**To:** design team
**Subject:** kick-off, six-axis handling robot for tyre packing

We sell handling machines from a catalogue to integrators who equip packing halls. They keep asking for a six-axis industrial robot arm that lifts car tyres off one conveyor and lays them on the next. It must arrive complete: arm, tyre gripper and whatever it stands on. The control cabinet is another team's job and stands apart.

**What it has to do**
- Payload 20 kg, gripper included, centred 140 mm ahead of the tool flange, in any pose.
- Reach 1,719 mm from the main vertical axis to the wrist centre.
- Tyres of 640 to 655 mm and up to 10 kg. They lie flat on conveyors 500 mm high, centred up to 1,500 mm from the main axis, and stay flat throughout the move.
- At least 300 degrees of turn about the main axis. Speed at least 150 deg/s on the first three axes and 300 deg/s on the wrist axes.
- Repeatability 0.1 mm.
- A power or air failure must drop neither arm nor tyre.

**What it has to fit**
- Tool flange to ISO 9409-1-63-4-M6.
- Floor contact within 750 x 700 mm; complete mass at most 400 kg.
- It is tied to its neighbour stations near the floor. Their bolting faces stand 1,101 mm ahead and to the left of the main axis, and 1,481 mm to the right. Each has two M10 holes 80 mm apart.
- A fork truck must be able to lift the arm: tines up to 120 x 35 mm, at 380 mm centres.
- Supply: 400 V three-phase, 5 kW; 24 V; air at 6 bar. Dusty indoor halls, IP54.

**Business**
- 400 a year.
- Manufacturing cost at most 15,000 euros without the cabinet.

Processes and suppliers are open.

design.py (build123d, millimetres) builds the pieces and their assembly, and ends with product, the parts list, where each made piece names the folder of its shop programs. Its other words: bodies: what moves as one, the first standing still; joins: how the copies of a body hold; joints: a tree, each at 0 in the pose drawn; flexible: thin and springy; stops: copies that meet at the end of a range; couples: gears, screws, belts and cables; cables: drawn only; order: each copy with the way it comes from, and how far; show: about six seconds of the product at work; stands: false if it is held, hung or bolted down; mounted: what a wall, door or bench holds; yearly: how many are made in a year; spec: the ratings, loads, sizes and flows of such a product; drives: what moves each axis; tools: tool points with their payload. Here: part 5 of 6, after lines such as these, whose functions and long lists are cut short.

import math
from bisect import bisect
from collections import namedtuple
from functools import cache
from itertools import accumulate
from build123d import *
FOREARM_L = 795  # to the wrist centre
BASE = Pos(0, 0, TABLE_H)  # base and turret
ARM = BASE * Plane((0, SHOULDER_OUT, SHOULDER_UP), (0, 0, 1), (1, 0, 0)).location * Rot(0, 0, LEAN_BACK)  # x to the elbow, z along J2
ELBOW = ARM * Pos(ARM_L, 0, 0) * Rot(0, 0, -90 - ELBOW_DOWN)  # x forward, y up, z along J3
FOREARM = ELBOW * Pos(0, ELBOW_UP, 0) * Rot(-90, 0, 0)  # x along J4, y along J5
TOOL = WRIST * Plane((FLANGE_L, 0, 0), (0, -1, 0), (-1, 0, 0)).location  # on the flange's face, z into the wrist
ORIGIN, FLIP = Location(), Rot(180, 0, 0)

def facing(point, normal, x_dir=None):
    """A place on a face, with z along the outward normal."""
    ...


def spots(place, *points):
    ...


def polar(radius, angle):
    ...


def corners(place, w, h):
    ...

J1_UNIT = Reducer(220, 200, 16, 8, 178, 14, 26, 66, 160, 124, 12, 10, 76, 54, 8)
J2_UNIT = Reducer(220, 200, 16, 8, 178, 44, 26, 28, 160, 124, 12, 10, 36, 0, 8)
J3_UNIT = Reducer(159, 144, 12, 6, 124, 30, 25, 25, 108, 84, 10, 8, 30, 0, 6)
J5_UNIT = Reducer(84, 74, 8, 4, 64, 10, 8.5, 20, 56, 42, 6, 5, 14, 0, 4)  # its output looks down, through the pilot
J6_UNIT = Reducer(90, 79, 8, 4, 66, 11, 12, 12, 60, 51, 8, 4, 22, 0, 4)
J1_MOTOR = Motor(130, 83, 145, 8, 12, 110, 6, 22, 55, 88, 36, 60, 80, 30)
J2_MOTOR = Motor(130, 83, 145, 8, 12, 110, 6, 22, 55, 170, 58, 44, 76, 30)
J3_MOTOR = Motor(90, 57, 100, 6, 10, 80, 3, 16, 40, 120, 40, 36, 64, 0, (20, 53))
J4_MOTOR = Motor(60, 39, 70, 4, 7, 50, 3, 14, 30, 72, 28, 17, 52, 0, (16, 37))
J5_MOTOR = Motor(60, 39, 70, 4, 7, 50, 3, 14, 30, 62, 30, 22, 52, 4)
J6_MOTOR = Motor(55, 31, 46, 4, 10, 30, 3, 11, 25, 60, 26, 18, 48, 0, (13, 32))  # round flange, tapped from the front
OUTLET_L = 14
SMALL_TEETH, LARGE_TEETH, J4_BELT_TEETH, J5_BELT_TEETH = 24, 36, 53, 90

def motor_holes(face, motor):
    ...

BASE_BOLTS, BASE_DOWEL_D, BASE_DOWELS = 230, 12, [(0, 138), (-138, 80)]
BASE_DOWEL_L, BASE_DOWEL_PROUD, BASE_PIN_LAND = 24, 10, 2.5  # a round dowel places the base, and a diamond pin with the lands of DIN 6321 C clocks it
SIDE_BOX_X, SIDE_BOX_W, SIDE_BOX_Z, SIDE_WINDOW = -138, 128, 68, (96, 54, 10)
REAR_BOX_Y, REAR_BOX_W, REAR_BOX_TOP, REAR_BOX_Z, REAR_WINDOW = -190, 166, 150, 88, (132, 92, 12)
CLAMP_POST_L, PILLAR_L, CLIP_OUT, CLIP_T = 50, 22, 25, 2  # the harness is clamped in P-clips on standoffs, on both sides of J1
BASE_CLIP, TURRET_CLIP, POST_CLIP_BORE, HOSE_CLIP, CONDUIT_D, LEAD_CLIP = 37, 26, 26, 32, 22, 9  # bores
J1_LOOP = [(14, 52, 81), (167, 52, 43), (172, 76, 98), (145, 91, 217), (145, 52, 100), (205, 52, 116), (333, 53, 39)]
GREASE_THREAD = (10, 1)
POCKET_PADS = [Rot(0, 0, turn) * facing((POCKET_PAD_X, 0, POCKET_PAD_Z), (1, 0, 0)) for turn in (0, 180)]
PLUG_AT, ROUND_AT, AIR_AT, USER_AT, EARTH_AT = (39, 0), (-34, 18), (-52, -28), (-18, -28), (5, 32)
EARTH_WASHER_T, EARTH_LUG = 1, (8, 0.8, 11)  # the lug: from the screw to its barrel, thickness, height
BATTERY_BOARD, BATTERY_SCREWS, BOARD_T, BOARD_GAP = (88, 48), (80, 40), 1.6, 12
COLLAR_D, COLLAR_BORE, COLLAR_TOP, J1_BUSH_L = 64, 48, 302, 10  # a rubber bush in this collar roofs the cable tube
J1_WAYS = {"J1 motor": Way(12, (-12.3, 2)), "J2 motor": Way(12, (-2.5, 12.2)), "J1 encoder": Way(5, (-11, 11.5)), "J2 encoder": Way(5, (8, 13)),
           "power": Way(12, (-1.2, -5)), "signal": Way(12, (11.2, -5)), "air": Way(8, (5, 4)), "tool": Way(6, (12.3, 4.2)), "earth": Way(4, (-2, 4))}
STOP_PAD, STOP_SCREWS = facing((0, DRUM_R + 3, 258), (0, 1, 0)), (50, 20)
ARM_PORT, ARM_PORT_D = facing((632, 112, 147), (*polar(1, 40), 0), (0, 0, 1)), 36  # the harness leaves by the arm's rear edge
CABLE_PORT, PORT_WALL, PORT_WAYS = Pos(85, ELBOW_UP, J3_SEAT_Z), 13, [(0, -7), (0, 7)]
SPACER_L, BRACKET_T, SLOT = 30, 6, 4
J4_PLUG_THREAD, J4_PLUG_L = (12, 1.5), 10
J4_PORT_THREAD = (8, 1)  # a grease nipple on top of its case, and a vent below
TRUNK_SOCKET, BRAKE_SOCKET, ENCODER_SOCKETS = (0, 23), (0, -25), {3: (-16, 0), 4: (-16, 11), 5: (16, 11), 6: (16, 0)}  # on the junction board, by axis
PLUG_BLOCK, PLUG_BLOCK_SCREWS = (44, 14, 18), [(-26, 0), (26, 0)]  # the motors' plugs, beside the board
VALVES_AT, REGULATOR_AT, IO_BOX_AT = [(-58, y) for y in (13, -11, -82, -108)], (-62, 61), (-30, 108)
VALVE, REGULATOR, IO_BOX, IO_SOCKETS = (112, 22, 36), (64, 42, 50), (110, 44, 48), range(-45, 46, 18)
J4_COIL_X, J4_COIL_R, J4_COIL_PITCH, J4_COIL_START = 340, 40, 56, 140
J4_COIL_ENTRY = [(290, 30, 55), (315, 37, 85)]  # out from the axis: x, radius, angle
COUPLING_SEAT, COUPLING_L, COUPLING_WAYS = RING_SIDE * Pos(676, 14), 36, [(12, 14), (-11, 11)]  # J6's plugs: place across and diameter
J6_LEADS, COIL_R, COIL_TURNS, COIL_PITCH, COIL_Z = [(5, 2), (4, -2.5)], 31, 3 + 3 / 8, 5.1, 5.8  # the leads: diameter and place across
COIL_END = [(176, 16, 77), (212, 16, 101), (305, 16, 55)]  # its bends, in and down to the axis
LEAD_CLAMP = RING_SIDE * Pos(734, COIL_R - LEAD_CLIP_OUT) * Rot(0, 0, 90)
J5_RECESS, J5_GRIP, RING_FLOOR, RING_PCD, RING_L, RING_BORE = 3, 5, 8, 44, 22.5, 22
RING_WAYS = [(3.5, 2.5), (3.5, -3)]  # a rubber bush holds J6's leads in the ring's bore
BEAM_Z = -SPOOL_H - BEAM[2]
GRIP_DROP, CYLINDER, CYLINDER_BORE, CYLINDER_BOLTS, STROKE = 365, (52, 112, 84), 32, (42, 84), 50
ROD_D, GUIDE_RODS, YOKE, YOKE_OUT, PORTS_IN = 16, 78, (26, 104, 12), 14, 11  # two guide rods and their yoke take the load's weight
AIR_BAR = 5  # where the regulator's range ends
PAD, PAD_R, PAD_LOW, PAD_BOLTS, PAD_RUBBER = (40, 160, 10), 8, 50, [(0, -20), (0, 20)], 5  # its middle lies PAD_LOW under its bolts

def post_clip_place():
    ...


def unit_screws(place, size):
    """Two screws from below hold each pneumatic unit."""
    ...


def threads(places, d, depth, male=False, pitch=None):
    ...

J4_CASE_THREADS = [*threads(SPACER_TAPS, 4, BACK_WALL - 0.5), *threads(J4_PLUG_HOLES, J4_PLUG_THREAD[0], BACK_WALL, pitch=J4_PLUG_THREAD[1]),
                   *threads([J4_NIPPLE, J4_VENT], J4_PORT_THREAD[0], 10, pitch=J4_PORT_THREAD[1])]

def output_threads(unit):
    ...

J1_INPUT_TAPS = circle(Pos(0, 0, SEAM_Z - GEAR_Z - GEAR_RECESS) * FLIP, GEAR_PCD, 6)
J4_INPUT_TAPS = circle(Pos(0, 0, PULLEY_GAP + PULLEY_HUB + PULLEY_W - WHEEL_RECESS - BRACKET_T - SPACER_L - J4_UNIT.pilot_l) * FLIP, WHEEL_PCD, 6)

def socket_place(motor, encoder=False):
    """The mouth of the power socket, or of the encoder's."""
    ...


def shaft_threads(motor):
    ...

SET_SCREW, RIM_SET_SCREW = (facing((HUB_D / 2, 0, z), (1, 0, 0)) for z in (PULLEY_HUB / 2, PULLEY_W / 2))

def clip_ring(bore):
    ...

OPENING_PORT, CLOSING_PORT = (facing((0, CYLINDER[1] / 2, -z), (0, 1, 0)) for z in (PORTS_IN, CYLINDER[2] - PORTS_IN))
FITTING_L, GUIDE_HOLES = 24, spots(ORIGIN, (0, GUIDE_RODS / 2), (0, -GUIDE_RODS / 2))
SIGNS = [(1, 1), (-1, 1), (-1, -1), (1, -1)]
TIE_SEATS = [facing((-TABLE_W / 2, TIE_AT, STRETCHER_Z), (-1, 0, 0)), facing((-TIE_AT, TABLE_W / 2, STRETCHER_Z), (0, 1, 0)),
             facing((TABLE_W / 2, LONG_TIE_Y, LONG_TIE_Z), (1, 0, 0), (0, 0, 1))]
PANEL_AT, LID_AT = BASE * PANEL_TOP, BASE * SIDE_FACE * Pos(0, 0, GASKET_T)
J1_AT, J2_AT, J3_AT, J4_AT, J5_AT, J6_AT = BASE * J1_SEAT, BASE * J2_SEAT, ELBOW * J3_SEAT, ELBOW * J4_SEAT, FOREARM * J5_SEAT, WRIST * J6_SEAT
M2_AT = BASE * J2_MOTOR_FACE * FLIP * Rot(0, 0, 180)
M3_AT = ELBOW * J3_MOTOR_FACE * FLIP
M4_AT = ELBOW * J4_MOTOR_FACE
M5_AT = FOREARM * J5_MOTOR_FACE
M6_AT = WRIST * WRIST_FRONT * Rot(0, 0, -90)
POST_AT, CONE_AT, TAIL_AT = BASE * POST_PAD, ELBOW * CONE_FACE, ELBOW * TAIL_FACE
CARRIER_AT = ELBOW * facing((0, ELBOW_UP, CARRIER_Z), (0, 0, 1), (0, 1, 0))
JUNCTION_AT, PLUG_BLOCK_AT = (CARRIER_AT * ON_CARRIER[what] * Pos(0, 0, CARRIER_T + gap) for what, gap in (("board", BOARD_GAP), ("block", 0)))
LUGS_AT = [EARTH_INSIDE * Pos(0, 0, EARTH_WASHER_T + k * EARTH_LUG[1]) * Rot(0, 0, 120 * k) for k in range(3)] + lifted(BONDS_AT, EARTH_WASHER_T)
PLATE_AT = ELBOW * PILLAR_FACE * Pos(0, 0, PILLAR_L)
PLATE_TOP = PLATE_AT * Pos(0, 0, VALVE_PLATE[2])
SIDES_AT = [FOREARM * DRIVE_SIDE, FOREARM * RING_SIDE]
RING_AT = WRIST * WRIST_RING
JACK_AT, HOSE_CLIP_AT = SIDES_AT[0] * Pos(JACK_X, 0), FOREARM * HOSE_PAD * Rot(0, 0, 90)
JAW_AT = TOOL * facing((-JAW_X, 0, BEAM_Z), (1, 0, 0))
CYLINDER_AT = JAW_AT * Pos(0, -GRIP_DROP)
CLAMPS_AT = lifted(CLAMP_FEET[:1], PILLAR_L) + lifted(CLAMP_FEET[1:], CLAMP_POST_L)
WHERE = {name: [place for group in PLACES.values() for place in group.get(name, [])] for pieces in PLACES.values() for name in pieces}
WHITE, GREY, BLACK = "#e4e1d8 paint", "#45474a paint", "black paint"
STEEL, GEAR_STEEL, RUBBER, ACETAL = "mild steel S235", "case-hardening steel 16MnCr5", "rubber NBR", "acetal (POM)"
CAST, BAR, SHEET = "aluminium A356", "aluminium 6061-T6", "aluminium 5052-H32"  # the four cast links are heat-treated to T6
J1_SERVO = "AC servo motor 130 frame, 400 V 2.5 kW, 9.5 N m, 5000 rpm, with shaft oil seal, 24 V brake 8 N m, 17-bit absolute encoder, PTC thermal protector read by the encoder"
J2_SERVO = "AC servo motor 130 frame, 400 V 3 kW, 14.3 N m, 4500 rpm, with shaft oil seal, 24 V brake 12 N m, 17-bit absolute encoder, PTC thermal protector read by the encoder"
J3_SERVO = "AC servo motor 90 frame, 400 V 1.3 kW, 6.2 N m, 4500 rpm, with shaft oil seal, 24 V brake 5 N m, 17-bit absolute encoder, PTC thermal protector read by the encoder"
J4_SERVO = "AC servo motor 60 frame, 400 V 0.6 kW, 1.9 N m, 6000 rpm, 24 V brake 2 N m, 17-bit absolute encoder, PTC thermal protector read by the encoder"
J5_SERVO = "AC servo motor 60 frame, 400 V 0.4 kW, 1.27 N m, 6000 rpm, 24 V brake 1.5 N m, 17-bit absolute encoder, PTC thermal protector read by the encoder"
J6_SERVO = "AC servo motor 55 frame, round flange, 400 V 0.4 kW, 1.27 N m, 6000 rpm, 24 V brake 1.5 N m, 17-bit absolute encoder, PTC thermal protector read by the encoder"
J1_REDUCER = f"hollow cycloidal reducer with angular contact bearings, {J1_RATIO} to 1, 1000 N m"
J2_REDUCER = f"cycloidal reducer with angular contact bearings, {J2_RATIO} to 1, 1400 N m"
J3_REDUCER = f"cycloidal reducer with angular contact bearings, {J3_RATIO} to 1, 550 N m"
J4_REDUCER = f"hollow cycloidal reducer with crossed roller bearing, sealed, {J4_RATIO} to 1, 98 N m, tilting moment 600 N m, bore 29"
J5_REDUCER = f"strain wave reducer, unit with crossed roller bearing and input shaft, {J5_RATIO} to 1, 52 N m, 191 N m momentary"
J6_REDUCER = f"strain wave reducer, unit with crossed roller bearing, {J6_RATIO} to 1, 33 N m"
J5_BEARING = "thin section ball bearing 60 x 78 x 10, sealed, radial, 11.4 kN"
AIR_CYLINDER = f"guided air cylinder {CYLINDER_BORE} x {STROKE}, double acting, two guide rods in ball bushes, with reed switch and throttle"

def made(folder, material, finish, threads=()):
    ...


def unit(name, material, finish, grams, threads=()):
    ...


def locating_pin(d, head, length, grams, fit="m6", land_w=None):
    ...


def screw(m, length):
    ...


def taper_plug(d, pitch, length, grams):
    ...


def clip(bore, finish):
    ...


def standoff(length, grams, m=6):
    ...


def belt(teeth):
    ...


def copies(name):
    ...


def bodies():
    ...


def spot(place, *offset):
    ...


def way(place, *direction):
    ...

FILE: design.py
def put(name, travel=60, sense=1, only=()):
    """Each copy, or those with these numbers, comes in along its own z; those that come the same way go in one step."""
    steps = {}
    for k, (copy, place) in enumerate(zip(copies(name), WHERE[name]), 1):
        if k in only or not only:
            steps.setdefault(tuple(way(place, 0, 0, sense)), []).append(copy)
    return [{"put": names, "from": list(direction), "travel": travel} for direction, names in steps.items()]


def bring(names, direction, travel):
    return [{"put": names, "from": list(direction), "travel": travel}]


def group(name, *steps):
    return [{"group": name, "steps": sum(steps, [])}]


def first(*names):
    return [{"put": list(names)}]


def clamp(k, name, travel):
    """The kth cable clamp on its standoff."""
    return [step for copy in (f"Clamp standoff-{k - 1}", name, f"Clamp screw-{k}") for step in bring([copy], way(CLAMPS_AT[k - 1]), travel)]


def bond(k, travel):
    """The kth earth lug in a casting."""
    return put("Earth lock washer", travel, only=[k + 1]) + put("Earth lug", travel, only=[k + 3]) + put("Bonding screw", travel, only=[k])


def motor(joint):
    return [f"{joint} motor {part}-1" for part in ("stator", "brake", "encoder", "rotor")]


def reducer(joint):
    return [f"{joint} reducer {part}-1" for part in ("case", "output", "input")]


ABOVE, BELOW = (0, 0, 1), (0, 0, -1)
LEGS, TIES = copies("Tie leg") + copies("Table leg"), copies("Tie bar") + copies("Long tie bar")
STRETCHERS = ["Right stretcher-1", "Left stretcher-1", "Front stretcher-1"]
# The cables are drawn in as the joints are closed, and the reducers are greased last. Screws are class 12.9 where their heads bear on steel,
# else 8.8; all but those of the earth lugs get thread locker.
# Cone, rear cover and hub caps close on liquid sealant, and the sleeves are tied shut round the harness
# The input gears of J2 and J3 are screwed to their motors on the bench and come out with them; here they go in with their reducers
ORDER = [
    *group("table", first("Table top-1"), bring(LEGS, BELOW, 400), bring(copies("Side rail") + copies("Cross rail"), BELOW, 400),
           bring(copies("Top gusset"), BELOW, 400), bring(STRETCHERS, BELOW, 200),
           put("Tie sleeve", 50), bring(copies("Foot gusset"), BELOW, 100), bring(copies("Foot plate"), BELOW, 40)),
    *first("@table"),
    *(step for k, seat in enumerate(TIE_SEATS, 1) for step in (
        *group(f"tie {k}", first(TIES[k - 1]), bring([f"Tie plate-{k}"], way(seat, 0, 0, -1), 20), bring([f"Tie plate-{k + 3}"], way(seat), 20)),
        *bring([f"@tie {k}"], way(seat), 40))),
    *put("Tie bolt", 70), *put("Tie nut", 20), *put("Base dowel", 30), *put("Base diamond pin", 30, -1),
    *group("J1 gear", first(*reducer("J1")), put("Centre gear", 20), put("Centre gear screw", 30), put("J1 case O-ring", 70, -1), put("J1 output O-ring", 20)),
    *group("turret", first("Turret-1"), put("J1 lip seal", 80), bring(["@J1 gear"], BELOW, 70), put("J1 case screw", 70)),
    *group("pedestal", first("Base-1"), put("J1 dowel", 90, -1), put("J1 cable tube", 320, -1), put("J1 tube liner", 170), put("Seam seal", 20),
           bring(["@turret"], ABOVE, 160), put("J1 output screw", 170),
           bond(1, 200), put("Base clamp standoff", 200), [{"put": ["Base cable clamp-1"], "path": [[0, 0, -2], [0, 50, 0], [0, 0, -150]]}], put("Clamp screw", 200, only=[1]),
           put("Base floor", 20), put("Base floor screw", 30)),
    *bring(["@pedestal"], ABOVE, 40),
    *({"put": [f"{name}-{k}"], "path": [[0, 0, 50], [0, 200 * j, 0]]} for name in ("Base washer", "Base bolt") for k, (_, j) in enumerate(SIGNS, 1)),
    *put("Stop pin", 60), *put("Stop sleeve", 60), *put("Rating plate", 20), *put("Rating plate screw", 20),
    *group("connectors", first("Connector plate-1"), put("Power connector", 30), put("Signal connector", 30), put("Connector screw", 50), put("Signal connector screw", 50),
           put("Earth screw", 40), put("Earth lock washer", 30, only=[1]), *(put("Earth lug", 30, only=[k]) for k in (1, 2, 3)), put("Earth nut", 30), put("Air inlet", 50), put("Tool cable gland", 50)),
    *put("Connector gasket", 20), *bring(["@connectors"], way(PANEL_AT), 30), *put("Connector plate screw", 50),
    *group("battery", first("Battery lid-1"), put("Board standoff", 20, -1, range(1, 5)), put("Standoff screw", 20, only=range(1, 5)), put("Battery board", 20),
           put("Battery board screw", 20)),
    *put("Battery gasket", 30), *bring(["@battery"], way(LID_AT), 40), *put("Battery lid screw", 30),
    *(step for k, seat in enumerate(POCKET_PADS, 1) for step in (
        *group(f"pocket {k}", first(f"Fork bracket-{k}"), bring(copies("Fork loop")[2 * k - 2:2 * k], ABOVE, 20)), *bring([f"@pocket {k}"], way(seat), 60))),
    *put("Fork bracket screw", 150), *bring(["Stop block-1"], way(STOP_PAD), 40), *put("Stop block screw", 60),
    *put("Turret bush", 30), *clamp(2, "Turret cable clamp-1", 300),
    *put("J2 case O-ring", 20), *bring(reducer("J2"), way(J2_AT), 110), *put("J2 case screw", 50),
    *put("J2 motor O-ring", 40, -1), *bring(motor("J2"), way(M2_AT, 0, 0, -1), 70), *put("J2 motor screw", 280), *put("J2 end screw", 100),
    *put("J2 output O-ring", 20, -1),
    *group("J1 drive", first(*motor("J1")), put("J1 motor O-ring", 70), put("Pinion", 60, -1), put("Pinion screw", 50)),
    *put("Eccentric ring", 20), *bring(["@J1 drive"], ABOVE, 100), *put("Eccentric ring set screw", 20), *put("J1 motor screw", 200),
    *group("post", first("Harness post-1"), put("Harness clip", 20), put("Harness clip screw", 40)), *bring(["@post"], ABOVE, 30), *put("Harness post screw", 250),
    *group("stop 1", first("Buffer block-1"), put("Buffer", 20, only=[1, 2])), *group("stop 2", first("Elbow buffer block-1"), put("Buffer", 20, only=[3, 4])),
    *group("arm", first("Lower arm-1"), put("J2 dowel", 20, -1), put("J3 dowel", 20, -1), put("Buffer dowel", 30),
           *(bring([f"@stop {k}"], way(ARM, 0, 0, -1), 30) for k in (1, 2)), put("Buffer block screw", 60), bond(2, 80)),
    *bring(["@arm"], way(ARM), 70), *put("J2 pressure ring", 70), *put("J2 output screw", 100),
    *group("J4 gear", first(*reducer("J4")), put("J4 spacer", 30), put("J4 dowel", 20, -1), put("J4 grease nipple", 20), put("J4 vent plug", 20)),
    *group("elbow", first("Elbow housing-1"), put("J3 case O-ring", 20), bring(reducer("J3"), way(J3_AT), 60), put("J3 case screw", 50),
           put("J3 output O-ring", 20, -1), bring(["@J4 gear"], way(J4_AT), 80), put("J4 case screw", 40),
           put("J3 motor O-ring", 100, -1), bring(motor("J3"), way(M3_AT, 0, 0, -1), 140), put("J3 motor screw", 220), put("J3 end screw", 70),
           put("Elbow bush", 30), put("Blanking screw", 20), put("Motor cone", 130), put("Motor cone screw", 180)),
    *bring(["@elbow"], way(ARM, 0, 0, -1), 60), *put("J3 pressure ring", 40), *put("J3 output screw", 100),
    # The forearm and the J4 drive are fitted through the elbow's rear mouth.
    *put("J4 cable tube", 80, -1), *bring(["Forearm-1"], way(J4_AT), 30), *put("J4 output screw", 260), *put("J4 case plug", 220),
    *put("J4 reducer pulley", 200, -1), *put("J4 pulley screw", 200),
    *group("J4 drive", first(*motor("J4")), put("J4 bracket", 40), put("J4 motor screw", 140), put("J4 motor pulley", 30), put("J4 motor pulley set screw", 40)),
    {"put": ["@J4 drive"], "path": [way(M4_AT, 0, 0, -17.5), way(M4_AT, 31.5, 0, 0), way(M4_AT, 0, 0, -170)]}, {"put": ["J4 belt-1"], "in_place": "wound"},
    *put("J4 bracket screw", 210), *put("J4 jacking nut", 20), *put("J4 jacking screw", 90), *put("Belt port plug", 30), *put("Wrist cable bush", 30, -1),
    *group("junction", first("Board carrier-1"), put("Board standoff", 20, only=range(5, 9)), put("Standoff screw", 20, only=range(5, 9)), put("Junction board", 20),
           put("Junction board screw", 20), put("Motor plug block", 20), put("Plug block screw", 30)),
    {"put": ["@junction"], "path": [way(CARRIER_AT, 0, 0, 20), way(CARRIER_AT, 0, 120, 0)]}, *put("Carrier screw", 30), *put("Rear cover", 30), *put("Rear cover screw", 60),
    *put("Root plug", 190), *group("wrist", first("Wrist body-1"), put("J5 dowel", 20, -1)),
    *bring(["@wrist"], way(FOREARM, 1, 0, 0), 150), *bring(reducer("J5"), way(J5_AT), 40), *put("J5 case screw", 30), *put("J5 output screw", 130),
    *put("Bearing ring", 40), *bring(["J5 bearing inner ring-1", "J5 bearing outer ring-1"], way(RING_AT), 30), *put("Bearing ring screw", 50), *put("Circlip", 20),
    *group("J5 drive", first(*motor("J5")), put("J5 bracket", 40), put("J5 motor screw", 130), put("J5 motor pulley", 30), put("J5 motor pulley set screw", 70)),
    *bring(["@J5 drive"], way(M5_AT), 140), *put("J5 bracket screw", 40), *put("J5 reducer pulley", 30), *put("J5 reducer pulley set screw", 80),
    {"put": ["J5 belt-1"], "in_place": "wound"}, *put("Jack block", 30), *put("Jack block screw", 30), *put("Jacking screw", 50),
    *group("J6 drive", first(*motor("J6")), put("J6 adapter", 40), put("J6 motor screw", 30), put("J6 case O-ring", 20), bring(reducer("J6"), way(J6_AT), 40), put("J6 end screw", 30),
           put("J6 adapter O-ring", 120, -1)),
    *group("flange", first("Tool flange-1"), put("J6 dowel", 20, -1)),
    *bring(["@J6 drive"], way(J6_AT), 120), *put("J6 case screw", 50), *bring(["@flange"], way(J6_AT), 20), *put("Flange screw", 30),
    *put("J6 lead bush", 40), *put("Coil cup", 20), *put("J6 lead clamp", 20), *put("J6 lead clamp screw", 30),
    *put("J6 lead coupling", 20), *put("Coupling screw", 30), *put("Side gasket", 40), *put("Side cover", 40), *put("Side cover screw", 50),
    *put("Shoulder cap", 20), *put("Elbow cap", 20), *put("Cap screw", 20), *put("Cap grommet", 20), *put("Arm grommet", 20), *put("Grease plug", 20),
    *put("Pillar", 20), *put("Hose clip", 20), *put("Hose clip screw", 50),
    *group("valves", first("Valve plate-1"), put("Valve", 20), put("Regulator", 20), put("Distribution box", 20), put("Valve screw", 20)),
    *bring(["@valves"], way(PLATE_AT), 30), *put("Valve plate screw", 90), *clamp(3, "Conduit clamp-1", 30),
    *group("spool", first("Gripper spool-1"), put("Flange dowel", 20)),
    *bring(["@spool"], way(TOOL, 0, 0, -1), 30), *put("Spool screw", 90), *put("Beam dowel", 20, -1), *put("Beam diamond pin", 20, -1),
    *group("gripper", first("Gripper beam-1"), bring(copies("Beam bar"), BELOW, 20), put("Beam bar screw", 40),
           put("Jaw plate", 30, -1), put("Jaw plate screw", 30), bring(["Guide bar-1"], way(JAW_AT, 0, 0, -1), 40), put("Guide bar screw", 30),
           clamp(4, "Conduit clamp-2", 30), put("Standoff nut", 20),
           bring(["Cylinder barrel-1", "Cylinder rod-1"], way(JAW_AT, 0, 0, -1), 30), put("Cylinder screw", 30), put("Check valve", 20),
           put("Fixed finger", 30, -1), put("Finger screw", 50), put("Grip pad", 20), put("Pad screw", 30), put("Pad rubber", 20)),
    *bring(["@gripper"], BELOW, 20), *put("Beam screw", 30),
]

WELDS = [*([leg, other] for k, leg in enumerate(LEGS, 1) for other in ("Table top-1", f"Foot plate-{k}", f"Foot gusset-{k}", f"Top gusset-{2 * k - 1}", f"Top gusset-{2 * k}")),
         *([leg, other] for leg, (i, j) in zip(LEGS, SIGNS) for other in (f"Side rail-{1 + (i < 0)}", f"Cross rail-{1 + (j < 0)}", STRETCHERS[i < 0])),
         *([leg, STRETCHERS[2]] for leg in LEGS[:2]),
         *([f"Foot plate-{k}", f"Foot gusset-{k}"] for k in range(1, 5)), *([rail, "Table top-1"] for rail in copies("Side rail") + copies("Cross rail")),
         *([sleeve, [*STRETCHERS[1:], LEGS[0]][k // 2]] for k, sleeve in enumerate(copies("Tie sleeve"))),
         *([bar, f"Tie plate-{k + n}"] for k, bar in enumerate(TIES, 1) for n in (0, 3)), *([f"Fork loop-{k}", f"Fork bracket-{(k + 1) // 2}"] for k in range(1, 5))]  # MIG fillets
# No dowel is pressed through a reducer's bearings: each goes into its bare link, but J4's, whose output an anvil reaches by the case's plug holes.
# The dowels are m6 in H7 holes, and are drawn at their nominal size
PRESSES = [["J1 cable tube-1", "Base-1"], ["Seam seal-1", "Base-1"], ["Stop pin-1", "Base-1"], ["Stop sleeve-1", "Stop pin-1"], ["Arm grommet-1", "Lower arm-1"],
           ["J1 lip seal-1", "Turret-1"], ["Turret bush-1", "Turret-1"], ["J1 dowel-1", "Base-1"], ["J2 dowel-1", "Lower arm-1"], ["J3 dowel-1", "Lower arm-1"],
           ["J4 dowel-1", "J4 reducer output-1"], ["J5 dowel-1", "Wrist body-1"], ["J6 dowel-1", "Tool flange-1"],
           *([dowel, seat] for name, seat in (("Base dowel", "Table top-1"), ("Buffer dowel", "Lower arm-1"), ("Beam dowel", "Gripper spool-1")) for dowel in copies(name)),
           ["Flange dowel-1", "Gripper spool-1"], ["Root plug-1", "Forearm-1"], ["Elbow bush-1", "Elbow housing-1"], ["Belt port plug-1", "Elbow housing-1"],
           ["Wrist cable bush-1", "J4 bracket-1"], ["J5 bearing outer ring-1", "Forearm-1"], ["J1 tube liner-1", "J1 cable tube-1"],
           ["J6 lead bush-1", "Bearing ring-1"], ["Coil cup-1", "Bearing ring-1"], ["Beam diamond pin-1", "Gripper spool-1"], ["Base diamond pin-1", "Table top-1"]]


def course(*stretches):
    """(body, point, heading) along stretches of (body, place, points). Three more numbers at a point are its heading; else it follows its neighbours."""
    rows = [(body, Vector(spot(place, *p[:3])), Vector(way(place, *p[3:])) if p[3:] else None) for body, place, points in stretches for p in points]
    steps = [(b[1] - a[1]) / (b[1] - a[1]).length ** 2 for a, b in zip(rows, rows[1:])]
    return [(body, point, (heading or sum(steps[max(k - 1, 0):k + 1], Vector())).normalized()) for k, (body, point, heading) in enumerate(rows)]


def strand(middle, u, v):
    """One cable of a bundle, beside its middle line."""
    side, rows = Vector(1, 0, 0), []
    for body, point, heading in middle:
        side = (side - heading * side.dot(heading)).normalized()
        rows.append((body, point + side * u + heading.cross(side) * v, heading))
    return rows


def bends(start, arcs):
    """Places along arcs that follow one another, each with z along the way."""
    places = [start]
    for toward, radius, angle in arcs:
        centre, steps = Rot(0, 0, toward) * Pos(radius, 0), math.ceil(angle / 45)
        for _ in range(steps):
            places.append(places[-1] * centre * Rot(0, angle / steps, 0) * centre.inverse())
    return places


def beside(body, places, u, v):
    return course(*((body, place, [(u, v, 0, 0, 0, 1)]) for place in places))


def eased(before, after):
    """Joins two courses that head the same way by an S of two arcs."""
    (body, a, heading), b = before[-1], after[0][1]
    chord = (b - a).normalized()
    return [*before, (body, (a + b) / 2, chord * (2 * chord.dot(heading)) - heading), *after]


def cable(d, finish, *courses):
    return {"d": d, "finish": finish, "through": [[body, [round(v, 2) for v in point], [round(v, 4) for v in heading]] for rows in courses for body, point, heading in rows]}


def clamped(body, k, bore, across, up):
    """Through a cable clamp, beside its middle."""
    return body, Pos((CLAMPS_AT[k] * clip_ring(bore)).position), [(across, y, up, 0, 1, 0) for y in (-8, 8)]


def from_panel(line, *start):
    """From the back of the connector plate, through the base's clamp and the slack loop, to the foot of the J1 tube."""
    ring = facing((CLAMPS_AT[0] * clip_ring(BASE_CLIP)).position, (0, 1, 0))
    x, y = line.at
    return eased(course(*start), beside("frame", [ring * Pos(0, 0, -8), *bends(ring * Pos(0, 0, 8), J1_LOOP)], y, -x))


def at_panel(x, z, inside=11):
    return "frame", BASE, [(x, REAR_BOX_Y + inside, z, 0, 1, 0)]


def at_lug(k, sense=1):
    return "lower arm" if k == 4 else "frame", LUGS_AT[k], [(EARTH_LUG[0], 0, EARTH_LUG[2], 0, 0, sense)]


def shoulder_lead(name, finish, start, rise, held_above, *points):
    line = J1_WAYS[name]
    bush = [(*line.at, z, 0, 0, 1) for z in (COLLAR_TOP - J1_BUSH_L, COLLAR_TOP + rise)]
    return cable(line.d, finish, from_panel(line, start), course(("turret", BASE, bush), clamped("turret", 1, TURRET_CLIP, *held_above), ("turret", BASE, points)))


def trunk(name, finish, start, *end, points=None):
    line = J1_WAYS[name]
    return cable(line.d, finish, from_panel(line, start), strand(TRUNK[:points], line.at[0] - TRUNK_AT[0], line.at[1] - TRUNK_AT[1]), course(*end))


def lead(d, finish, *stretches):
    return cable(d, finish, course(*stretches))


POWER, SIGNAL, EARTH, PALE, HOSE, TUBE = "black rubber", "#2f5d3a plastic", "#9ab52a plastic", "#d8d6cc plastic", "black plastic", "#4f8fc4 plastic"
TRUNK_AT, POST_RING = (5, -1.5), POST_AT * post_clip_place() * clip_ring(POST_CLIP_BORE)
# The trunk rises through the J1 tube, hangs in a loop behind the turret, enters the lower arm on J2's axis, and leaves it to loop over J3's.
TO_SHOULDER = [("frame", BASE, [(*TRUNK_AT, 160, 0, 0, 1)]),
               ("turret", BASE, [(*TRUNK_AT, COLLAR_TOP - J1_BUSH_L, 0, 0, 1), (*TRUNK_AT, COLLAR_TOP + 3, 0, 0, 1), (8, 27, 388), (11, 61, 476, 0, 0, 1), (11, 13, 524.6, 0, -1, 0)]),
               ("turret", POST_RING, [(0, 12, 0, 0, -1, 0), (0, -12, 0, 0, -1, 0)]), ("turret", BASE, [(50, -112, 392), (120, -147, 305), (205, -85, 272), (292, 25, 308), (322, 112, 385)]),
               ("lower arm", ARM, [(-2, 0, 262, 0, 0, -1), (-2, 0, 249, 0, 0, -1)])]
TRUNK = course(*TO_SHOULDER, ("lower arm", ARM, [(43, 10, 204, 1, 0.23, 0), (125, 32, 197), (360, 55, 175), (520, 44, 157)]),
               ("lower arm", ARM * ARM_PORT, [(0, 0, -45, 0, 0, 1), (0, 0, 18, 0, 0, 1)]), ("lower arm", ARM, [(708, 121, 152, 1, -1, 0.25), (760, 56, 176)]),
               ("elbow", ELBOW, [(10, 10, 190), (50, 70, 214), (78, 130, 196, 0.25, 0.6, -0.75)]))
CLIP_RING, CONDUIT_RINGS = HOSE_CLIP_AT * clip_ring(HOSE_CLIP), [place * clip_ring(CONDUIT_D) for place in CLAMPS_AT[2:]]
CONDUIT_START, CONDUIT_END = ("elbow", CONDUIT_RINGS[0], [(0, 30, 0, 0, -1, 0)]), ("flange", CONDUIT_RINGS[1], [(0, -80, 0, 0, -1, 0)])


def port(k):
    return "elbow", ELBOW * CABLE_PORT, [(*PORT_WAYS[k], z, 0, 0, -1) for z in (32, -PORT_WALL - 2)]


def at_board(socket, sense=1):
    return "elbow", JUNCTION_AT, [(*socket, 11, 0, 0, sense)]


def at_block(x, sense=1):
    return "elbow", PLUG_BLOCK_AT, [(x, 0, PLUG_BLOCK[2], 0, 0, sense)]


def at_outlet(body, place, motor, x, d, sense):
    """A flying lead runs along its motor into the outlet: from the flange's side if sense is -1, else from the tail's."""
    return body, place, [(x, motor.outlet[1] - d / 2 - 0.3, -motor.stack - OUTLET_L * (sense > 0), 0, 0, sense)]


def at_socket(encoder):
    return "forearm", M5_AT * Rot(0, 0, 90) * socket_place(J5_MOTOR, encoder), [(0, 0, 0, 0, 0, -1)]


def at_coupling(k, end):
    across, d = COUPLING_WAYS[k]
    return "forearm", FOREARM * COUPLING_SEAT, [(end * COUPLING_L / 2, across, d / 2 + 1, 1, 0, 0)]


def through_j4(y, z, turns, *points):
    """Along the J4 axis, and round it in the coil."""
    rows = J4_COIL_ENTRY + [(J4_COIL_X + J4_COIL_PITCH * n / 8, J4_COIL_R, J4_COIL_START + 45 * n) for n in range(round(8 * turns) + 1)]
    coil = [(x, *polar(r, angle + math.degrees(math.atan2(z, y)))) for x, r, angle in rows]
    return ("elbow", FOREARM, [(130, y, z, 1, 0, 0), (160, y, z, 1, 0, 0)]), ("forearm", FOREARM, [(235, y, z, 1, 0, 0), *coil, *points])


def to_coupling(k, y, z, turns, *points):
    """Over the J5 motor's tail and under the side cover."""
    across = (COUPLING_SEAT * Pos(0, COUPLING_WAYS[k][0])).position.Z
    return *through_j4(y, z, turns, *points, (625, 72, across)), at_coupling(k, -1)


def j6_lead(k, finish):
    """From the coupling through the clamp, the coil and the bush, to the motor."""
    (d, across), hole = J6_LEADS[k], RING_WAYS[k]
    ring = FOREARM * LEAD_CLAMP * clip_ring(LEAD_CLIP) * Rot(90, 0, 0)
    coil = [SIDES_AT[1] * Pos(FOREARM_L, 0) * Rot(0, 0, -45 * n) * facing((0, COIL_R, COIL_Z + COIL_PITCH * n / 8), (2 * math.pi * COIL_R, 0, COIL_PITCH))
            for n in range(round(8 * COIL_TURNS) + 1)]
    places = [ring * Pos(0, 0, -8), ring * Pos(0, 0, 8), *coil[:-1], *bends(coil[-1], COIL_END)]
    return cable(d, finish, eased(course(at_coupling(k, 1)), beside("forearm", places, across, 0)),
                 course(("wrist", RING_AT, [(*hole, z, 0, 0, -1) for z in (RING_FLOOR + 2, 0)]), at_outlet("wrist", M6_AT, J6_MOTOR, hole[1], d, -1)))

# Electrics. The drives, the safety board and the stop buttons are in the control cabinet, which is left out. Its stop is of category 1
# (IEC 60204-1): the drives brake the arm on its path, within the tool's limits, and a safety timer then opens their contactors and the
# brakes' rail. The arm takes these rails at its connector plate:
#   motors    cabinet's six servo drives, 3 x 400 V; peak 20 A (J1) and 24 A (J2) on the 40 A poles,
#             10 A (J3), 5 A (J4) and 3.5 A (J5, J6) on the 10 A poles                                                 power connector
#   brakes    cabinet's 24 V DC 5 A, one switched output each; 0.9 A (J1, J2), 0.5 A (J3), 0.3 A (J4 to J6)            signal connector
#   encoders  drives' 5 V DC 1 A and one RS-485 pair each; 3.6 V from the battery board with the power off             signal connector
#   tool      cabinet's 24 V DC 4 A and its inputs and outputs; air at 6 bar                                           gland, air inlet
# J1, J2: motor and brake by a 12 mm cable (4 x 2.5 + 2 x 0.75 mm2), encoder by a 5 mm cable, straight from the connectors.
# J3 to J6: the power trunk ends at the plug block, and a 5 to 7 mm cable goes on to each motor; the signal trunk ends in two plugs on the
# junction board, and a 5 or 4 mm cable goes on to each encoder and brake. The motors of J3 and J4 have flying leads that are plugged in
# there, and that of J6 has its plugs under the side cover. Each winding's thermistor is wired to its encoder, which reports it to the drive.
# Across each brake lie a diode and a 47 V Zener diode in series, so that its current dies in 0.36 L/R, about 20 ms: on the junction board
# for J3 to J6, at the cabinet's outputs for J1 and J2. All moving lines are robot cable, rated for 180 degrees of twist a metre each way.
# Valves, pressure switch and the cylinder's sensor: by the tool cable to the distribution box.
# Earth: 4 mm2 wires from the power connector to the stud on the connector plate, and from there to base and lower arm. Each motor cable's
# earth core earths its motor, and so the link that it is screwed to.
CABLES = [
    shoulder_lead("J1 motor", POWER, at_panel(30, 70), 6, (-6.2, 0), (-61, 107, 355, -1, 0, 0), (-135, 90, 370), (-186, 30, 396, 0, -1, 0.1), (-186, 17, 397, 0, -1, 0)),
    shoulder_lead("J2 motor", POWER, at_panel(48, 88), 15, (6.2, 0), (-9, 100, 353, 0, 1, -0.1), (-59, 150, 346, -1, 0, 0), (-97, 150, 346, -1, 0, 0)),
    shoulder_lead("J1 encoder", SIGNAL, at_panel(-42, 96), 6, (0, 8.5), (-38, 92, 378), (-62, 77, 414), (-104, 72, 478), (-154, 44, 489), (-162, 13, 489, 0, -1, 0)),
    shoulder_lead("J2 encoder", SIGNAL, at_panel(-24, 116), 3, (0, -8.5), (-44, 110, 336), (-110, 120, 332), (-196, 142, 332), (-220, 150, 362, 0, 0, 1)),
    trunk("power", PALE, at_panel(30, 88), port(1), ("elbow", ELBOW, [(50, 156, 23, -1, 0, -0.35)]), at_block(0, -1)),
    trunk("signal", PALE, at_panel(-33, 105), port(0), ("elbow", ELBOW, [(85, 143, 56, 0, 0, -1), (72, 162, 18, -0.55, 0.85, -0.55)]), at_board(TRUNK_SOCKET, -1)),
    lead(4, PALE, ("elbow", ELBOW, [(85, 143, 56, 0, 0, -1), (72, 135, 16)]), at_board(BRAKE_SOCKET, -1)),
    trunk("air", PALE, at_panel(AIR_AT[0], REAR_BOX_Z + AIR_AT[1], 4),
          ("elbow", PLATE_TOP, [(30, -165, -50), (46, -150, 8), (50, -90, 22), (44, 10, 22), (14, 56, 20), (-30, REGULATOR_AT[1], 18, -1, 0, 0)])),
    trunk("tool", POWER, at_panel(USER_AT[0], REAR_BOX_Z + USER_AT[1], 4),
          ("elbow", PLATE_TOP, [(44, -165, -50), (60, -150, 6), (64, -90, 16), (64, 50, 16), (54, 98, 16), (25, IO_BOX_AT[1], 16, -1, 0, 0)])),
    lead(4, EARTH, at_panel(44, 116), ("frame", BASE, [(28, -163, 118, -1, 0, 0.1)]), at_lug(0, -1)),
    trunk("earth", EARTH, at_lug(1), ("lower arm", ARM, [(-9, -5, 228, 0, 0, -1)]), at_lug(4, -1), points=len(course(*TO_SHOULDER))),
    lead(4, EARTH, at_lug(2), ("frame", BASE, [(-24, -146, 120), (-48, -114, 108, 0, 1, -0.2)]), at_lug(3, -1)),
    lead(7, POWER, at_block(-18), ("elbow", ELBOW, [(19, 116, -3, 0.1, -1, 0), (20, 84, -10), (16, 58, -27), (-4, 49.2, -66, 0, 0, -1)]), at_outlet("elbow", M3_AT, J3_MOTOR, -4, 7, -1)),
    lead(5, SIGNAL, at_board(ENCODER_SOCKETS[3]), ("elbow", ELBOW, [(36, 141, -3, -0.5, -1, 0), (22, 108, -18), (20, 78, -27), (13, 56, -40), (5, 50.2, -66, 0, 0, -1)]),
         at_outlet("elbow", M3_AT, J3_MOTOR, 5, 5, -1)),
    lead(6, POWER, at_block(-10), ("elbow", ELBOW, [(17, 136, 12), (26, 106, 32)]), at_outlet("elbow", M4_AT, J4_MOTOR, -4, 6, 1)),
    lead(4, SIGNAL, at_board(ENCODER_SOCKETS[4]), ("elbow", ELBOW, [(42, 163, 2), (33, 134, 16), (36, 108, 33)]), at_outlet("elbow", M4_AT, J4_MOTOR, 4, 4, 1)),
    lead(6, POWER, at_block(10), ("elbow", ELBOW, [(44, 170, 9, 1, 0, 0)]), *through_j4(-4, 4, 2.5, (495, -31, 28), (535, -37, 4)), at_socket(False)),
    lead(4, SIGNAL, at_board(ENCODER_SOCKETS[5]), ("elbow", ELBOW, [(96, 154, 5)]), *through_j4(-4, -4, 2.75, (505, 28, -32), (555, 43, -7)), at_socket(True)),
    lead(5, POWER, at_block(18), ("elbow", ELBOW, [(40, 177, -2, 1, -0.2, 0), (70, 164, -4)]), *to_coupling(0, 4, 4, 2.25, (480, 31, -30), (550, 44, 8))),
    lead(4, SIGNAL, at_board(ENCODER_SOCKETS[6]), ("elbow", ELBOW, [(96, 150, -3, 1, -0.3, 0.2)]), *to_coupling(1, 4, -4, 2.5, (500, 35, -25), (570, 42, 8))),
    j6_lead(0, POWER), j6_lead(1, SIGNAL),
    lead(4, SIGNAL, ("frame", BASE, [(-112, -32, SIDE_BOX_Z, 1, 0, 0), (-72, -56, 84), (-54, -120, 98), (-46, -179, 110, 0, -1, 0)])),
    # The tool's services hang outside the forearm: a conduit with the cylinder's two tubes, and its sensor cable. Both slide in the hose clip,
    # and the conduit is clamped at both ends. Their slack is for the work's moves; with this gripper fitted, the controller keeps J4 and J6
    # to about a quarter turn each way.
    lead(CONDUIT_D, HOSE, CONDUIT_START, ("elbow", CONDUIT_RINGS[0], [(0, -8, 0, 0, -1, 0)]), ("forearm", FOREARM, [(282, 96, 150), (370, 76, 106)]),
         ("forearm", CLIP_RING, [(0, 30, 4, 0, -1, 0), (0, -6, 4, 0, -1, 0)]), ("forearm", FOREARM, [(628, 92, 66, 0.55, 0.7, -0.45), (640, 150, -30), (595, 166, -125)]),
         ("flange", TOOL, [(-190, -240, -70), (-250, -180, -110), (-313, -125, -108), (-380, -56, -124)]), ("flange", CONDUIT_RINGS[1], [(0, 8, 0, 0, -1, 0)]), CONDUIT_END),
    *(lead(6, HOSE, CONDUIT_END, ("flange", CYLINDER_AT * mouth, [(0, 0, FITTING_L, 0, 0, -1)])) for mouth in (OPENING_PORT, CLOSING_PORT)),
    *(lead(6, TUBE, ("elbow", PLATE_TOP, [(VALVES_AT[0][0] + x, VALVES_AT[0][1], VALVE[2] + 4, 0, 0, 1), (x - 36, 30, 66, 1, 0.9, 0)]), CONDUIT_START) for x in (8, 28)),
    # The check valve on the cylinder keeps the gripper shut if a hose bursts or the air fails; only pressure in the opening line, by this
    # pilot tube, lets it go. The pressure switch stops the robot under 4 bar.
    lead(4, HOSE, *(("flange", CYLINDER_AT * mouth, [(0, side, 16, 0, 1, 0)]) for mouth, side in ((OPENING_PORT, 7), (CLOSING_PORT, -8)))),
    lead(4, POWER, ("elbow", PLATE_TOP, [(IO_BOX_AT[0] + IO_SOCKETS[4], IO_BOX_AT[1], IO_BOX[2] + 2, -0.3, -1, 0.15), (REGULATOR_AT[0] + 30, REGULATOR_AT[1] + 4, 40, -1, -0.4, 0)])),
    lead(9, HOSE, ("elbow", PLATE_TOP, [(IO_BOX_AT[0] + IO_SOCKETS[-1], IO_BOX_AT[1], IO_BOX[2], 0, 0, 1), (50, 118, 82, 1, 0, 0), (140, 112, 10)]), ("forearm", FOREARM, [(380, 66, 76)]),
         ("forearm", CLIP_RING, [(0, 30, -11.2, 0, -1, 0), (0, -10, -11.2, 0, -1, 0)]), ("forearm", FOREARM, [(640, 92, 56), (775, 112, -14)]),
         ("flange", TOOL, [(-100, 0, -10), (-150, 30, -52), (-335, 50, -46), (-392, 48, -125), (-378, 50, -370), (-376, CYLINDER[0] / 2, BEAM_Z - GRIP_DROP, 0, -1, -0.7)])),
    # Each valve has a lead from the distribution box to its coil, and air from the regulator. The first works the cylinder, and shuts the
    # gripper with its coil off, so that a stop drops no load. The others are spare; their plugs, and the tees in the air line, are left out
    *(lead(4, POWER, ("elbow", PLATE_TOP, [(IO_BOX_AT[0] + IO_SOCKETS[k], IO_BOX_AT[1], IO_BOX[2] + 2, -0.3, -1, 0), (-96 - 4 * k, 72 - 2 * k, 50), (-96 - 4 * k, y + 28, 49, 0, -1, 0),
                                           (x - 41, y, VALVE[2] + 10, 0, -1, 0)])) for k, (x, y) in enumerate(VALVES_AT)),
    *(lead(6, TUBE, ("elbow", PLATE_TOP, [(-30, 52, 8, 1, 0, 0), (-2, 52, 8, 1, 0, 0), (17.5, 32.5, 8, 0, -1, 0),
                                          *[(17.5, y + 19.5, 8, 0, -1, 0)] * (y < 0), (x + VALVE[0] / 2, y, 8, -1, 0, 0)])) for x, y in VALVES_AT),
    # Air and the tool cable come up from the floor.
    lead(8, "white plastic", ("frame", PANEL_AT, [(*AIR_AT, 24, 0, 0, 1), (-52, -62, 66), (-62, -150, 84), (-90, -290, 82)])),
    lead(6, POWER, ("frame", PANEL_AT, [(*USER_AT, -9, 0, 0, 1), (*USER_AT, 28, 0, 0, 1), (-42, -30, 78), (-46, -150, 92), (-74, -280, 84)])),
]

product = {
    "name": "Six-axis industrial robot arm, 20 kg",
    "yearly": 400,
    "pieces": {
        "Table top": made("table_top", STEEL, GREY),
        "Tie leg": made("tie_leg", STEEL, GREY),
        "Table leg": made("table_leg", STEEL, GREY),
        "Side rail": made("side_rail", STEEL, GREY),
        "Cross rail": made("cross_rail", STEEL, GREY),
        "Right stretcher": made("right_stretcher", STEEL, GREY),
        "Left stretcher": made("left_stretcher", STEEL, GREY),
        "Front stretcher": made("front_stretcher", STEEL, GREY),
        "Tie sleeve": made("tie_sleeve", STEEL, GREY),
        "Foot plate": made("foot_plate", STEEL, GREY),
        "Top gusset": made("top_gusset", STEEL, GREY),
        "Foot gusset": made("foot_gusset", STEEL, GREY),
        "Tie plate": made("tie_plate", STEEL, GREY),
        "Tie bar": made("tie_bar", STEEL, GREY),
        "Long tie bar": made("long_tie_bar", STEEL, GREY),
        "Tie bolt": screw(10, 60),
        "Tie nut": {"bought": "ISO4032 M10"},
        "Base": made("base", "ductile iron", WHITE),
        "Base dowel": {"bought": "ISO2338 12x24"},
        "Base diamond pin": locating_pin(BASE_DOWEL_D, BASE_DOWEL_PROUD, BASE_DOWEL_L, 18, "p6", BASE_PIN_LAND),
        "Base washer": {"bought": "ISO7089 M16"},
        "Base bolt": screw(16, 50),
        "J1 cable tube": made("j1_cable_tube", "steel C45", "bright steel"),
        "J1 tube liner": made("j1_tube_liner", ACETAL, "white plastic"),
        "Base floor": made("base_floor", ACETAL, "white plastic"),
        "Base floor screw": screw(4, 10),
        "Seam seal": unit("rotary shaft seal 220 x 232 x 7, metal case, nbr", "rubber", "black rubber", 70),
        "J1 reducer output": unit(J1_REDUCER, "bearing steel", "bright steel", 8600, output_threads(J1_UNIT)),
        "J1 dowel": locating_pin(8, 10, 20, 7),
        "J1 output O-ring": {"bought": "ORING 94x2"},
        "J1 output screw": screw(10, 30),
        "Connector gasket": made("connector_gasket", RUBBER, "black rubber"),
        "Connector plate": made("connector_plate", STEEL, "zinc steel"),
        "Connector plate screw": screw(5, 12),
        "Power connector": unit("heavy-duty panel connector 10B, keyed, 6 poles 690 V 40 A, 12 poles 400 V 10 A and earth", "aluminium", "dark grey paint", 260),
        "Signal connector": unit("round flange connector MIL-DTL-5015, size 28, keyed, sealed, 37 poles, 250 V 10 A", "aluminium", "dark grey paint", 100),
        "Connector screw": screw(4, 8),
        "Signal connector screw": screw(3, 8),
        "Earth screw": screw(4, 12),
        "Earth lock washer": unit("serrated lock washer DIN 6798 A 4.3", "spring steel", "zinc steel", 0.2),
        "Earth lug": unit("ring terminal lug M4, angled, 4 mm2", "copper", "tin", 1.5),
        "Earth nut": {"bought": "ISO4032 M4"},
        "Bonding screw": screw(4, 10),
        "Air inlet": unit("bulkhead push-in fitting M14x1.5, 8 mm tube, 10 bar", "brass", "nickel", 35, threads([ORIGIN], 14, 9, True, 1.5)),
        "Tool cable gland": unit("cable gland M20x1.5", "PA6", "black plastic", 12, threads([ORIGIN], 20, 9, True, 1.5)),
        "Battery gasket": made("battery_gasket", RUBBER, "black rubber"),
        "Battery lid": made("battery_lid", SHEET, "#a9a89f paint"),
        "Battery lid screw": screw(5, 12),
        "Board standoff": unit("hexagon standoff M3 x 12, tapped through", "brass", "nickel", 2, threads([Pos(0, 0, BOARD_GAP)], 3, BOARD_GAP)),
        "Standoff screw": screw(3, 8),
        "Battery board": made("battery_board", "FR4", "green"),
        "Battery board screw": screw(3, 6),
        "Fork bracket": made("fork_bracket", STEEL, BLACK),
        "Fork loop": made("fork_loop", STEEL, BLACK),
        "Fork bracket screw": screw(10, 20),
        "Stop pin": made("stop_pin", "steel C45", WHITE),
        "Stop sleeve": unit("polyurethane buffer sleeve 27 x 36 x 50, 90 Shore A", "TPU", "#d9d6c8 plastic", 24),
        "Base clamp standoff": standoff(PILLAR_L, 22),
        "Clamp standoff": standoff(CLAMP_POST_L, 52),
        "Base cable clamp": clip(BASE_CLIP, "zinc steel"),
        "Clamp screw": screw(6, 12),
        "Turret": made("turret", "ductile iron", WHITE),
        "J1 lip seal": unit("rotary shaft seal 50 x 72 x 8, type AS, nbr", "rubber", "black rubber", 37),
        "Turret bush": unit("split rubber cable bush 48 x 10, nine ways of 4 to 12", "rubber", "black rubber", 21),
        "J1 reducer case": unit(J1_REDUCER, "alloy steel", "grey steel", 6000),
        "J1 case O-ring": {"bought": "ORING 181x2"},
        "J1 case screw": screw(8, 30),
        "J1 motor stator": unit(J1_SERVO, "steel", BLACK, 7400),
        "J1 motor brake": unit(J1_SERVO, "steel", BLACK, 2400),
        "J1 motor encoder": unit(J1_SERVO, "PA6-GF30", "black plastic", 500),
        "J1 motor O-ring": {"bought": "ORING 121x2"},
        "J1 motor screw": screw(8, 25),
        "J2 reducer case": unit(J2_REDUCER, "alloy steel", WHITE, 6000),
        "J2 case O-ring": {"bought": "ORING 181x2"},
        "J2 case screw": screw(8, 30),
        "J2 motor stator": unit(J2_SERVO, "steel", BLACK, 13200),
        "J2 motor brake": unit(J2_SERVO, "steel", BLACK, 3000),
        "J2 motor encoder": unit(J2_SERVO, "PA6-GF30", "black plastic", 450),
        "J2 motor O-ring": {"bought": "ORING 113x2"},
        "J2 motor screw": screw(8, 25),
        "Grease plug": taper_plug(*GREASE_THREAD, 8, 4),
        "Eccentric ring": made("eccentric_ring", "steel C45", "bright steel"),
        "Eccentric ring set screw": {"bought": "ISO4026 M4x8"},
        "Rating plate": made("rating_plate", SHEET, "aluminium"),
        "Rating plate screw": screw(3, 6),
        "Stop block": made("stop_block", "steel C45", "blackened steel"),
        "Stop block screw": screw(8, 20),
        "Harness post": made("harness_post", STEEL, "#cfd2cc paint"),
        "Harness post screw": screw(6, 12),
        "Turret cable clamp": clip(TURRET_CLIP, "zinc steel"),
        "Harness clip": clip(POST_CLIP_BORE, "zinc steel"),
        "Harness clip screw": screw(6, 8),
        "J1 motor rotor": unit(J1_SERVO, "steel", "bright steel", 2200, shaft_threads(J1_MOTOR)),
        "Pinion": made("pinion", GEAR_STEEL, "grey steel"),
        "Pinion screw": screw(6, 35),
        "J2 motor rotor": unit(J2_SERVO, "steel", "bright steel", 4300, shaft_threads(J2_MOTOR)),
        "J2 reducer input": unit(J2_REDUCER, "alloy steel", "bright steel", 600),
        "J2 end screw": screw(6, 20),
        "J1 reducer input": unit(J1_REDUCER, "alloy steel", "bright steel", 1500, threads(J1_INPUT_TAPS, 4, 14)),
        "Centre gear": made("centre_gear", GEAR_STEEL, "grey steel"),
        "Centre gear screw": screw(4, 25),
        "Lower arm": made("lower_arm", CAST, WHITE),
        "J2 reducer output": unit(J2_REDUCER, "bearing steel", "bright steel", 9400, output_threads(J2_UNIT)),
        "J2 dowel": locating_pin(8, 10, 20, 7),
        "J2 output O-ring": {"bought": "ORING 94x2"},
        "J2 pressure ring": made("j2_pressure_ring", "steel C45", "blackened steel"),
        "J2 output screw": screw(10, 35),
        "J3 reducer output": unit(J3_REDUCER, "bearing steel", "bright steel", 3150, output_threads(J3_UNIT)),
        "J3 dowel": locating_pin(6, 10, 20, 4),
        "J3 output O-ring": {"bought": "ORING 58x2"},
        "J3 pressure ring": made("j3_pressure_ring", "steel C45", "blackened steel"),
        "J3 output screw": screw(8, 30),
        "Shoulder cap": made("shoulder_cap", SHEET, WHITE),
        "Elbow cap": made("elbow_cap", SHEET, WHITE),
        "Cap screw": screw(4, 12),
        "Cap grommet": unit("rubber grommet 42 x 30, for 3 mm", "rubber", "black rubber", 10),
        "Arm grommet": unit("rubber cable sleeve 36 x 30", "rubber", "black rubber", 18),
        "Buffer block": made("buffer_block", BAR, WHITE),
        "Elbow buffer block": made("elbow_buffer_block", BAR, WHITE),
        "Buffer dowel": {"bought": "ISO2338 10x30"},
        "Buffer block screw": screw(10, 45),
        "Buffer": unit("polyurethane stop buffer 30 x 20, stud M8", "TPU", "#d9d6c8 plastic", 28, threads([ORIGIN], 8, 10, True)),
        "Elbow housing": made("elbow_housing", CAST, WHITE),
        "J3 reducer case": unit(J3_REDUCER, "alloy steel", WHITE, 3000),
        "J3 case O-ring": {"bought": "ORING 127x2"},
        "J3 case screw": screw(6, 30),
        "J3 motor stator": unit(J3_SERVO, "steel", BLACK, 3900),
        "J3 motor brake": unit(J3_SERVO, "steel", BLACK, 900),
        "J3 motor encoder": unit(J3_SERVO, "PA6-GF30", "black plastic", 250),
        "J3 motor O-ring": {"bought": "ORING 83x2"},
        "J3 motor screw": screw(6, 20),
        "Blanking screw": {"bought": "ISO4026 M6x8"},
        "Motor cone": made("motor_cone", CAST, WHITE),
        "Motor cone screw": screw(4, 12),
        "J4 reducer case": unit(J4_REDUCER, "alloy steel", WHITE, 1440, J4_CASE_THREADS),
        "J4 case screw": screw(5, 20),
        "J4 case plug": taper_plug(*J4_PLUG_THREAD, J4_PLUG_L, 8),
        "J4 grease nipple": unit("grease nipple DIN 71412 A M8x1", "brass", "brass", 5, threads([ORIGIN], 8, 5.5, True, 1)),
        "J4 vent plug": taper_plug(*J4_PORT_THREAD, 8, 3),
        "J4 spacer": standoff(SPACER_L, 9, 4),
        "J4 bracket": made("j4_bracket", BAR, "aluminium"),
        "Wrist cable bush": unit("split rubber cable clamp bush 24 x 6, four ways of 4 to 6", "rubber", "black rubber", 4),
        "J4 bracket screw": screw(4, 16),
        "J4 motor stator": unit(J4_SERVO, "steel", BLACK, 1050),
        "J4 motor brake": unit(J4_SERVO, "steel", BLACK, 330),
        "J4 motor encoder": unit(J4_SERVO, "PA6-GF30", "black plastic", 75),
        "J4 motor screw": screw(4, 12),
        "J4 belt": belt(J4_BELT_TEETH),
        "J4 jacking screw": {"bought": "ISO4017 M6x80"},
        "J4 jacking nut": {"bought": "ISO4032 M6"},
        "Belt port plug": unit("rubber blanking plug for a 30 mm hole", "rubber", "#d9d6c8 plastic", 9),
        "Rear cover": made("rear_cover", CAST, WHITE),
        "Rear cover screw": screw(4, 12),
        "Board carrier": made("board_carrier", STEEL, "zinc steel"),
        "Carrier screw": screw(4, 12),
        "Junction board": made("junction_board", "FR4", "green"),
        "Junction board screw": screw(3, 6),
        "Motor plug block": unit("keyed plug terminal block, 14 poles, 600 V 13 A", "PA6", "grey plastic", 18),
        "Plug block screw": screw(3, 6),
        "Elbow bush": unit("split rubber cable bush 42 x 13, two ways of 12", "rubber", "black rubber", 23),
        "Pillar": standoff(PILLAR_L, 22),
        "Valve plate": made("valve_plate", BAR, "#8f8d86 paint"),
        "Valve plate screw": screw(6, 16),
        "Valve": unit("pneumatic solenoid valve 5/2, spring return, G1/8, 24 V DC 2.5 W", "aluminium", "aluminium", 150, threads(unit_screws(FLIP, VALVE), 4, 10)),
        "Regulator": unit(f"air pressure regulator with gauge and pressure switch, G1/4, 10 bar in, 0.5 to {AIR_BAR} bar out", "aluminium", "#4f8fc4 plastic", 260, threads(unit_screws(FLIP, REGULATOR), 4, 10)),
        "Distribution box": unit("valve and sensor distribution box, 6 x M12, 24 V 4 A", "PA6", "black plastic", 200, threads(unit_screws(FLIP, IO_BOX), 4, 10)),
        "Valve screw": screw(4, 12),
        "Conduit clamp": clip(CONDUIT_D, "black rubber"),
        "J3 motor rotor": unit(J3_SERVO, "steel", "bright steel", 1300, shaft_threads(J3_MOTOR)),
        "J3 reducer input": unit(J3_REDUCER, "alloy steel", "bright steel", 260),
        "J3 end screw": screw(5, 16),
        "J4 motor rotor": unit(J4_SERVO, "steel", "bright steel", 330, shaft_threads(J4_MOTOR)),
        "J4 motor pulley": unit("timing pulley HTD 5M, 24 teeth, 9 mm belt, bore 14, keyway", "aluminium", "aluminium", 39, threads([SET_SCREW], 4, 5)),
        "J4 motor pulley set screw": {"bought": "ISO4026 M4x5"},
        "J4 reducer input": unit(J4_REDUCER, "alloy steel", "bright steel", 200, threads(J4_INPUT_TAPS, 3, 10.5)),
        "J4 reducer pulley": unit("timing pulley HTD 5M, 36 teeth, 9 mm belt, bore 29, register 42, six holes", "aluminium", "aluminium", 59),
        "J4 pulley screw": screw(3, 20),
        "Forearm": made("forearm", CAST, WHITE),
        "J4 reducer output": unit(J4_REDUCER, "bearing steel", "bright steel", 1040),
        "J4 dowel": locating_pin(5, 5, 10, 1.3),
        "J4 output screw": screw(6, 40),
        "J4 cable tube": made("j4_cable_tube", ACETAL, "white plastic"),
        "Root plug": unit("polyurethane push-in bumper 50 x 28, for a 40 mm hole", "TPU", "#b8b8b2 plastic", 70),
        "J5 reducer case": unit(J5_REDUCER, "alloy steel", "grey steel", 360),
        "J5 case screw": screw(4, 12),
        "J5 bracket": made("j5_bracket", BAR, "aluminium"),
        "J5 bracket screw": screw(4, 12),
        "J5 motor stator": unit(J5_SERVO, "steel", BLACK, 880),
        "J5 motor brake": unit(J5_SERVO, "steel", BLACK, 340),
        "J5 motor encoder": unit(J5_SERVO, "PA6-GF30", "black plastic", 100),
        "J5 motor screw": screw(4, 12),
        "J5 belt": belt(J5_BELT_TEETH),
        "Jack block": made("jack_block", BAR, "aluminium"),
        "Jack block screw": screw(4, 12),
        "Jacking screw": screw(4, 40),
        "J5 bearing outer ring": unit(J5_BEARING, "bearing steel", "ground steel", 55),
        "J6 lead coupling": unit("keyed inline plugs in a holder, 4 poles 500 V 5 A and 8 poles 100 V", "PA6", "black plastic", 14),
        "Coupling screw": screw(4, 10),
        "J6 lead clamp": clip(LEAD_CLIP, "zinc steel"),
        "J6 lead clamp screw": screw(6, 12),
        "Side gasket": made("side_gasket", RUBBER, "black rubber"),
        "Side cover": made("side_cover", CAST, WHITE),
        "Side cover screw": screw(4, 12),
        "Hose clip": clip(HOSE_CLIP, "black rubber"),
        "Hose clip screw": screw(6, 12),
        "J5 motor rotor": unit(J5_SERVO, "steel", "bright steel", 280, shaft_threads(J5_MOTOR)),
        "J5 motor pulley": unit("timing pulley HTD 5M, 24 teeth, 9 mm belt, bore 14, keyway", "aluminium", "aluminium", 39, threads([SET_SCREW], 4, 5)),
        "J5 motor pulley set screw": {"bought": "ISO4026 M4x5"},
        "J5 reducer input": unit(J5_REDUCER, "alloy steel", "bright steel", 50),
        "J5 reducer pulley": unit("timing pulley HTD 5M, 24 teeth, 9 mm belt, without hub, bore 14, keyway", "aluminium", "aluminium", 32, threads([RIM_SET_SCREW], 4, 5)),
        "J5 reducer pulley set screw": {"bought": "ISO4026 M4x5"},
        "Wrist body": made("wrist_body", CAST, WHITE),
        "J5 reducer output": unit(J5_REDUCER, "bearing steel", "bright steel", 480, output_threads(J5_UNIT)),
        "J5 dowel": {"bought": "ISO2338 4x10"},
        "J5 output screw": screw(5, 12),
        "Bearing ring": made("bearing_ring", "steel C45", "bright steel"),
        "Bearing ring screw": screw(4, 16),
        "J5 bearing inner ring": unit(J5_BEARING, "bearing steel", "ground steel", 48),
        "Circlip": {**unit("shaft circlip DIN 471 60 x 2, groove 57 x 2.15", "spring steel", "blackened steel", 13), "flexible": True},
        "J6 lead bush": unit("split rubber cable clamp bush 22 x 8, two ways of 4 and 5", "rubber", "black rubber", 5),
        "Coil cup": made("coil_cup", ACETAL, "white plastic"),
        "J6 adapter": made("j6_adapter", BAR, WHITE),
        "J6 adapter O-ring": {"bought": "ORING 66x2"},
        "J6 motor stator": unit(J6_SERVO, "steel", BLACK, 740, threads(motor_holes(ORIGIN, J6_MOTOR), 4, 9)),
        "J6 motor brake": unit(J6_SERVO, "steel", BLACK, 260),
        "J6 motor encoder": unit(J6_SERVO, "PA6-GF30", "black plastic", 70),
        "J6 motor screw": screw(4, 10),
        "J6 case O-ring": {"bought": "ORING 66x2"},
        "J6 reducer case": unit(J6_REDUCER, "alloy steel", "grey steel", 440),
        "J6 case screw": screw(4, 35),
        "J6 motor rotor": unit(J6_SERVO, "steel", "bright steel", 240, shaft_threads(J6_MOTOR)),
        "J6 reducer input": unit(J6_REDUCER, "alloy steel", "bright steel", 50),
        "J6 end screw": screw(4, 12),
        "Tool flange": made("tool_flange", "steel C45", "blackened steel"),
        "J6 reducer output": unit(J6_REDUCER, "bearing steel", "bright steel", 360, output_threads(J6_UNIT)),
        "J6 dowel": locating_pin(4, 5, 10, 0.8),
        "Flange screw": screw(4, 16),
        "Flange dowel": {"bought": "ISO2338 6x16"},
        "Gripper spool": made("gripper_spool", BAR, "aluminium"),
        "Spool screw": screw(6, 20),
        "Gripper beam": made("gripper_beam", BAR, "aluminium"),
        "Beam dowel": {"bought": "ISO2338 6x16"},
        "Beam diamond pin": locating_pin(6, 6, 16, 3, "p6"),
        "Beam screw": screw(8, 16),
        "Beam bar": made("beam_bar", BAR, "aluminium"),
        "Beam bar screw": screw(5, 16),
        "Jaw plate": made("jaw_plate", SHEET, "#8f8d86 paint"),
        "Jaw plate screw": screw(5, 12),
        "Guide bar": made("guide_bar", BAR, "aluminium"),
        "Guide bar screw": screw(6, 12),
        "Standoff nut": {"bought": "ISO4032 M6"},
        "Cylinder barrel": unit(AIR_CYLINDER, "aluminium", "#30363c paint", 1050, threads(corners(ORIGIN, *CYLINDER_BOLTS), 5, 12) + threads([CLOSING_PORT], 10, 8, pitch=1)),
        "Check valve": unit("pilot-operated check valve with throttle, M10x1, 6 mm tube, 10 bar", "brass", "nickel", 35, threads([ORIGIN], 10, 6, True, 1)),
        "Cylinder screw": screw(5, 12),
        "Fixed finger": made("fixed_finger", BAR, "aluminium"),
        "Finger screw": screw(5, 35),
        "Grip pad": made("grip_pad", BAR, "aluminium"),
        "Pad screw": screw(6, 12),
        "Pad rubber": made("pad_rubber", RUBBER, "black rubber"),
        "Cylinder rod": unit(AIR_CYLINDER, "steel", "chrome", 650, threads(spots(Pos(0, 0, YOKE_OUT), *PAD_BOLTS), 6, 11)),
    },
    "bodies": bodies(),
    "joins": [*([*pair, "weld"] for pair in WELDS), *([*pair, "press"] for pair in PRESSES), *([f"Pad rubber-{k}", f"Grip pad-{k}", "glue"] for k in (1, 2))],
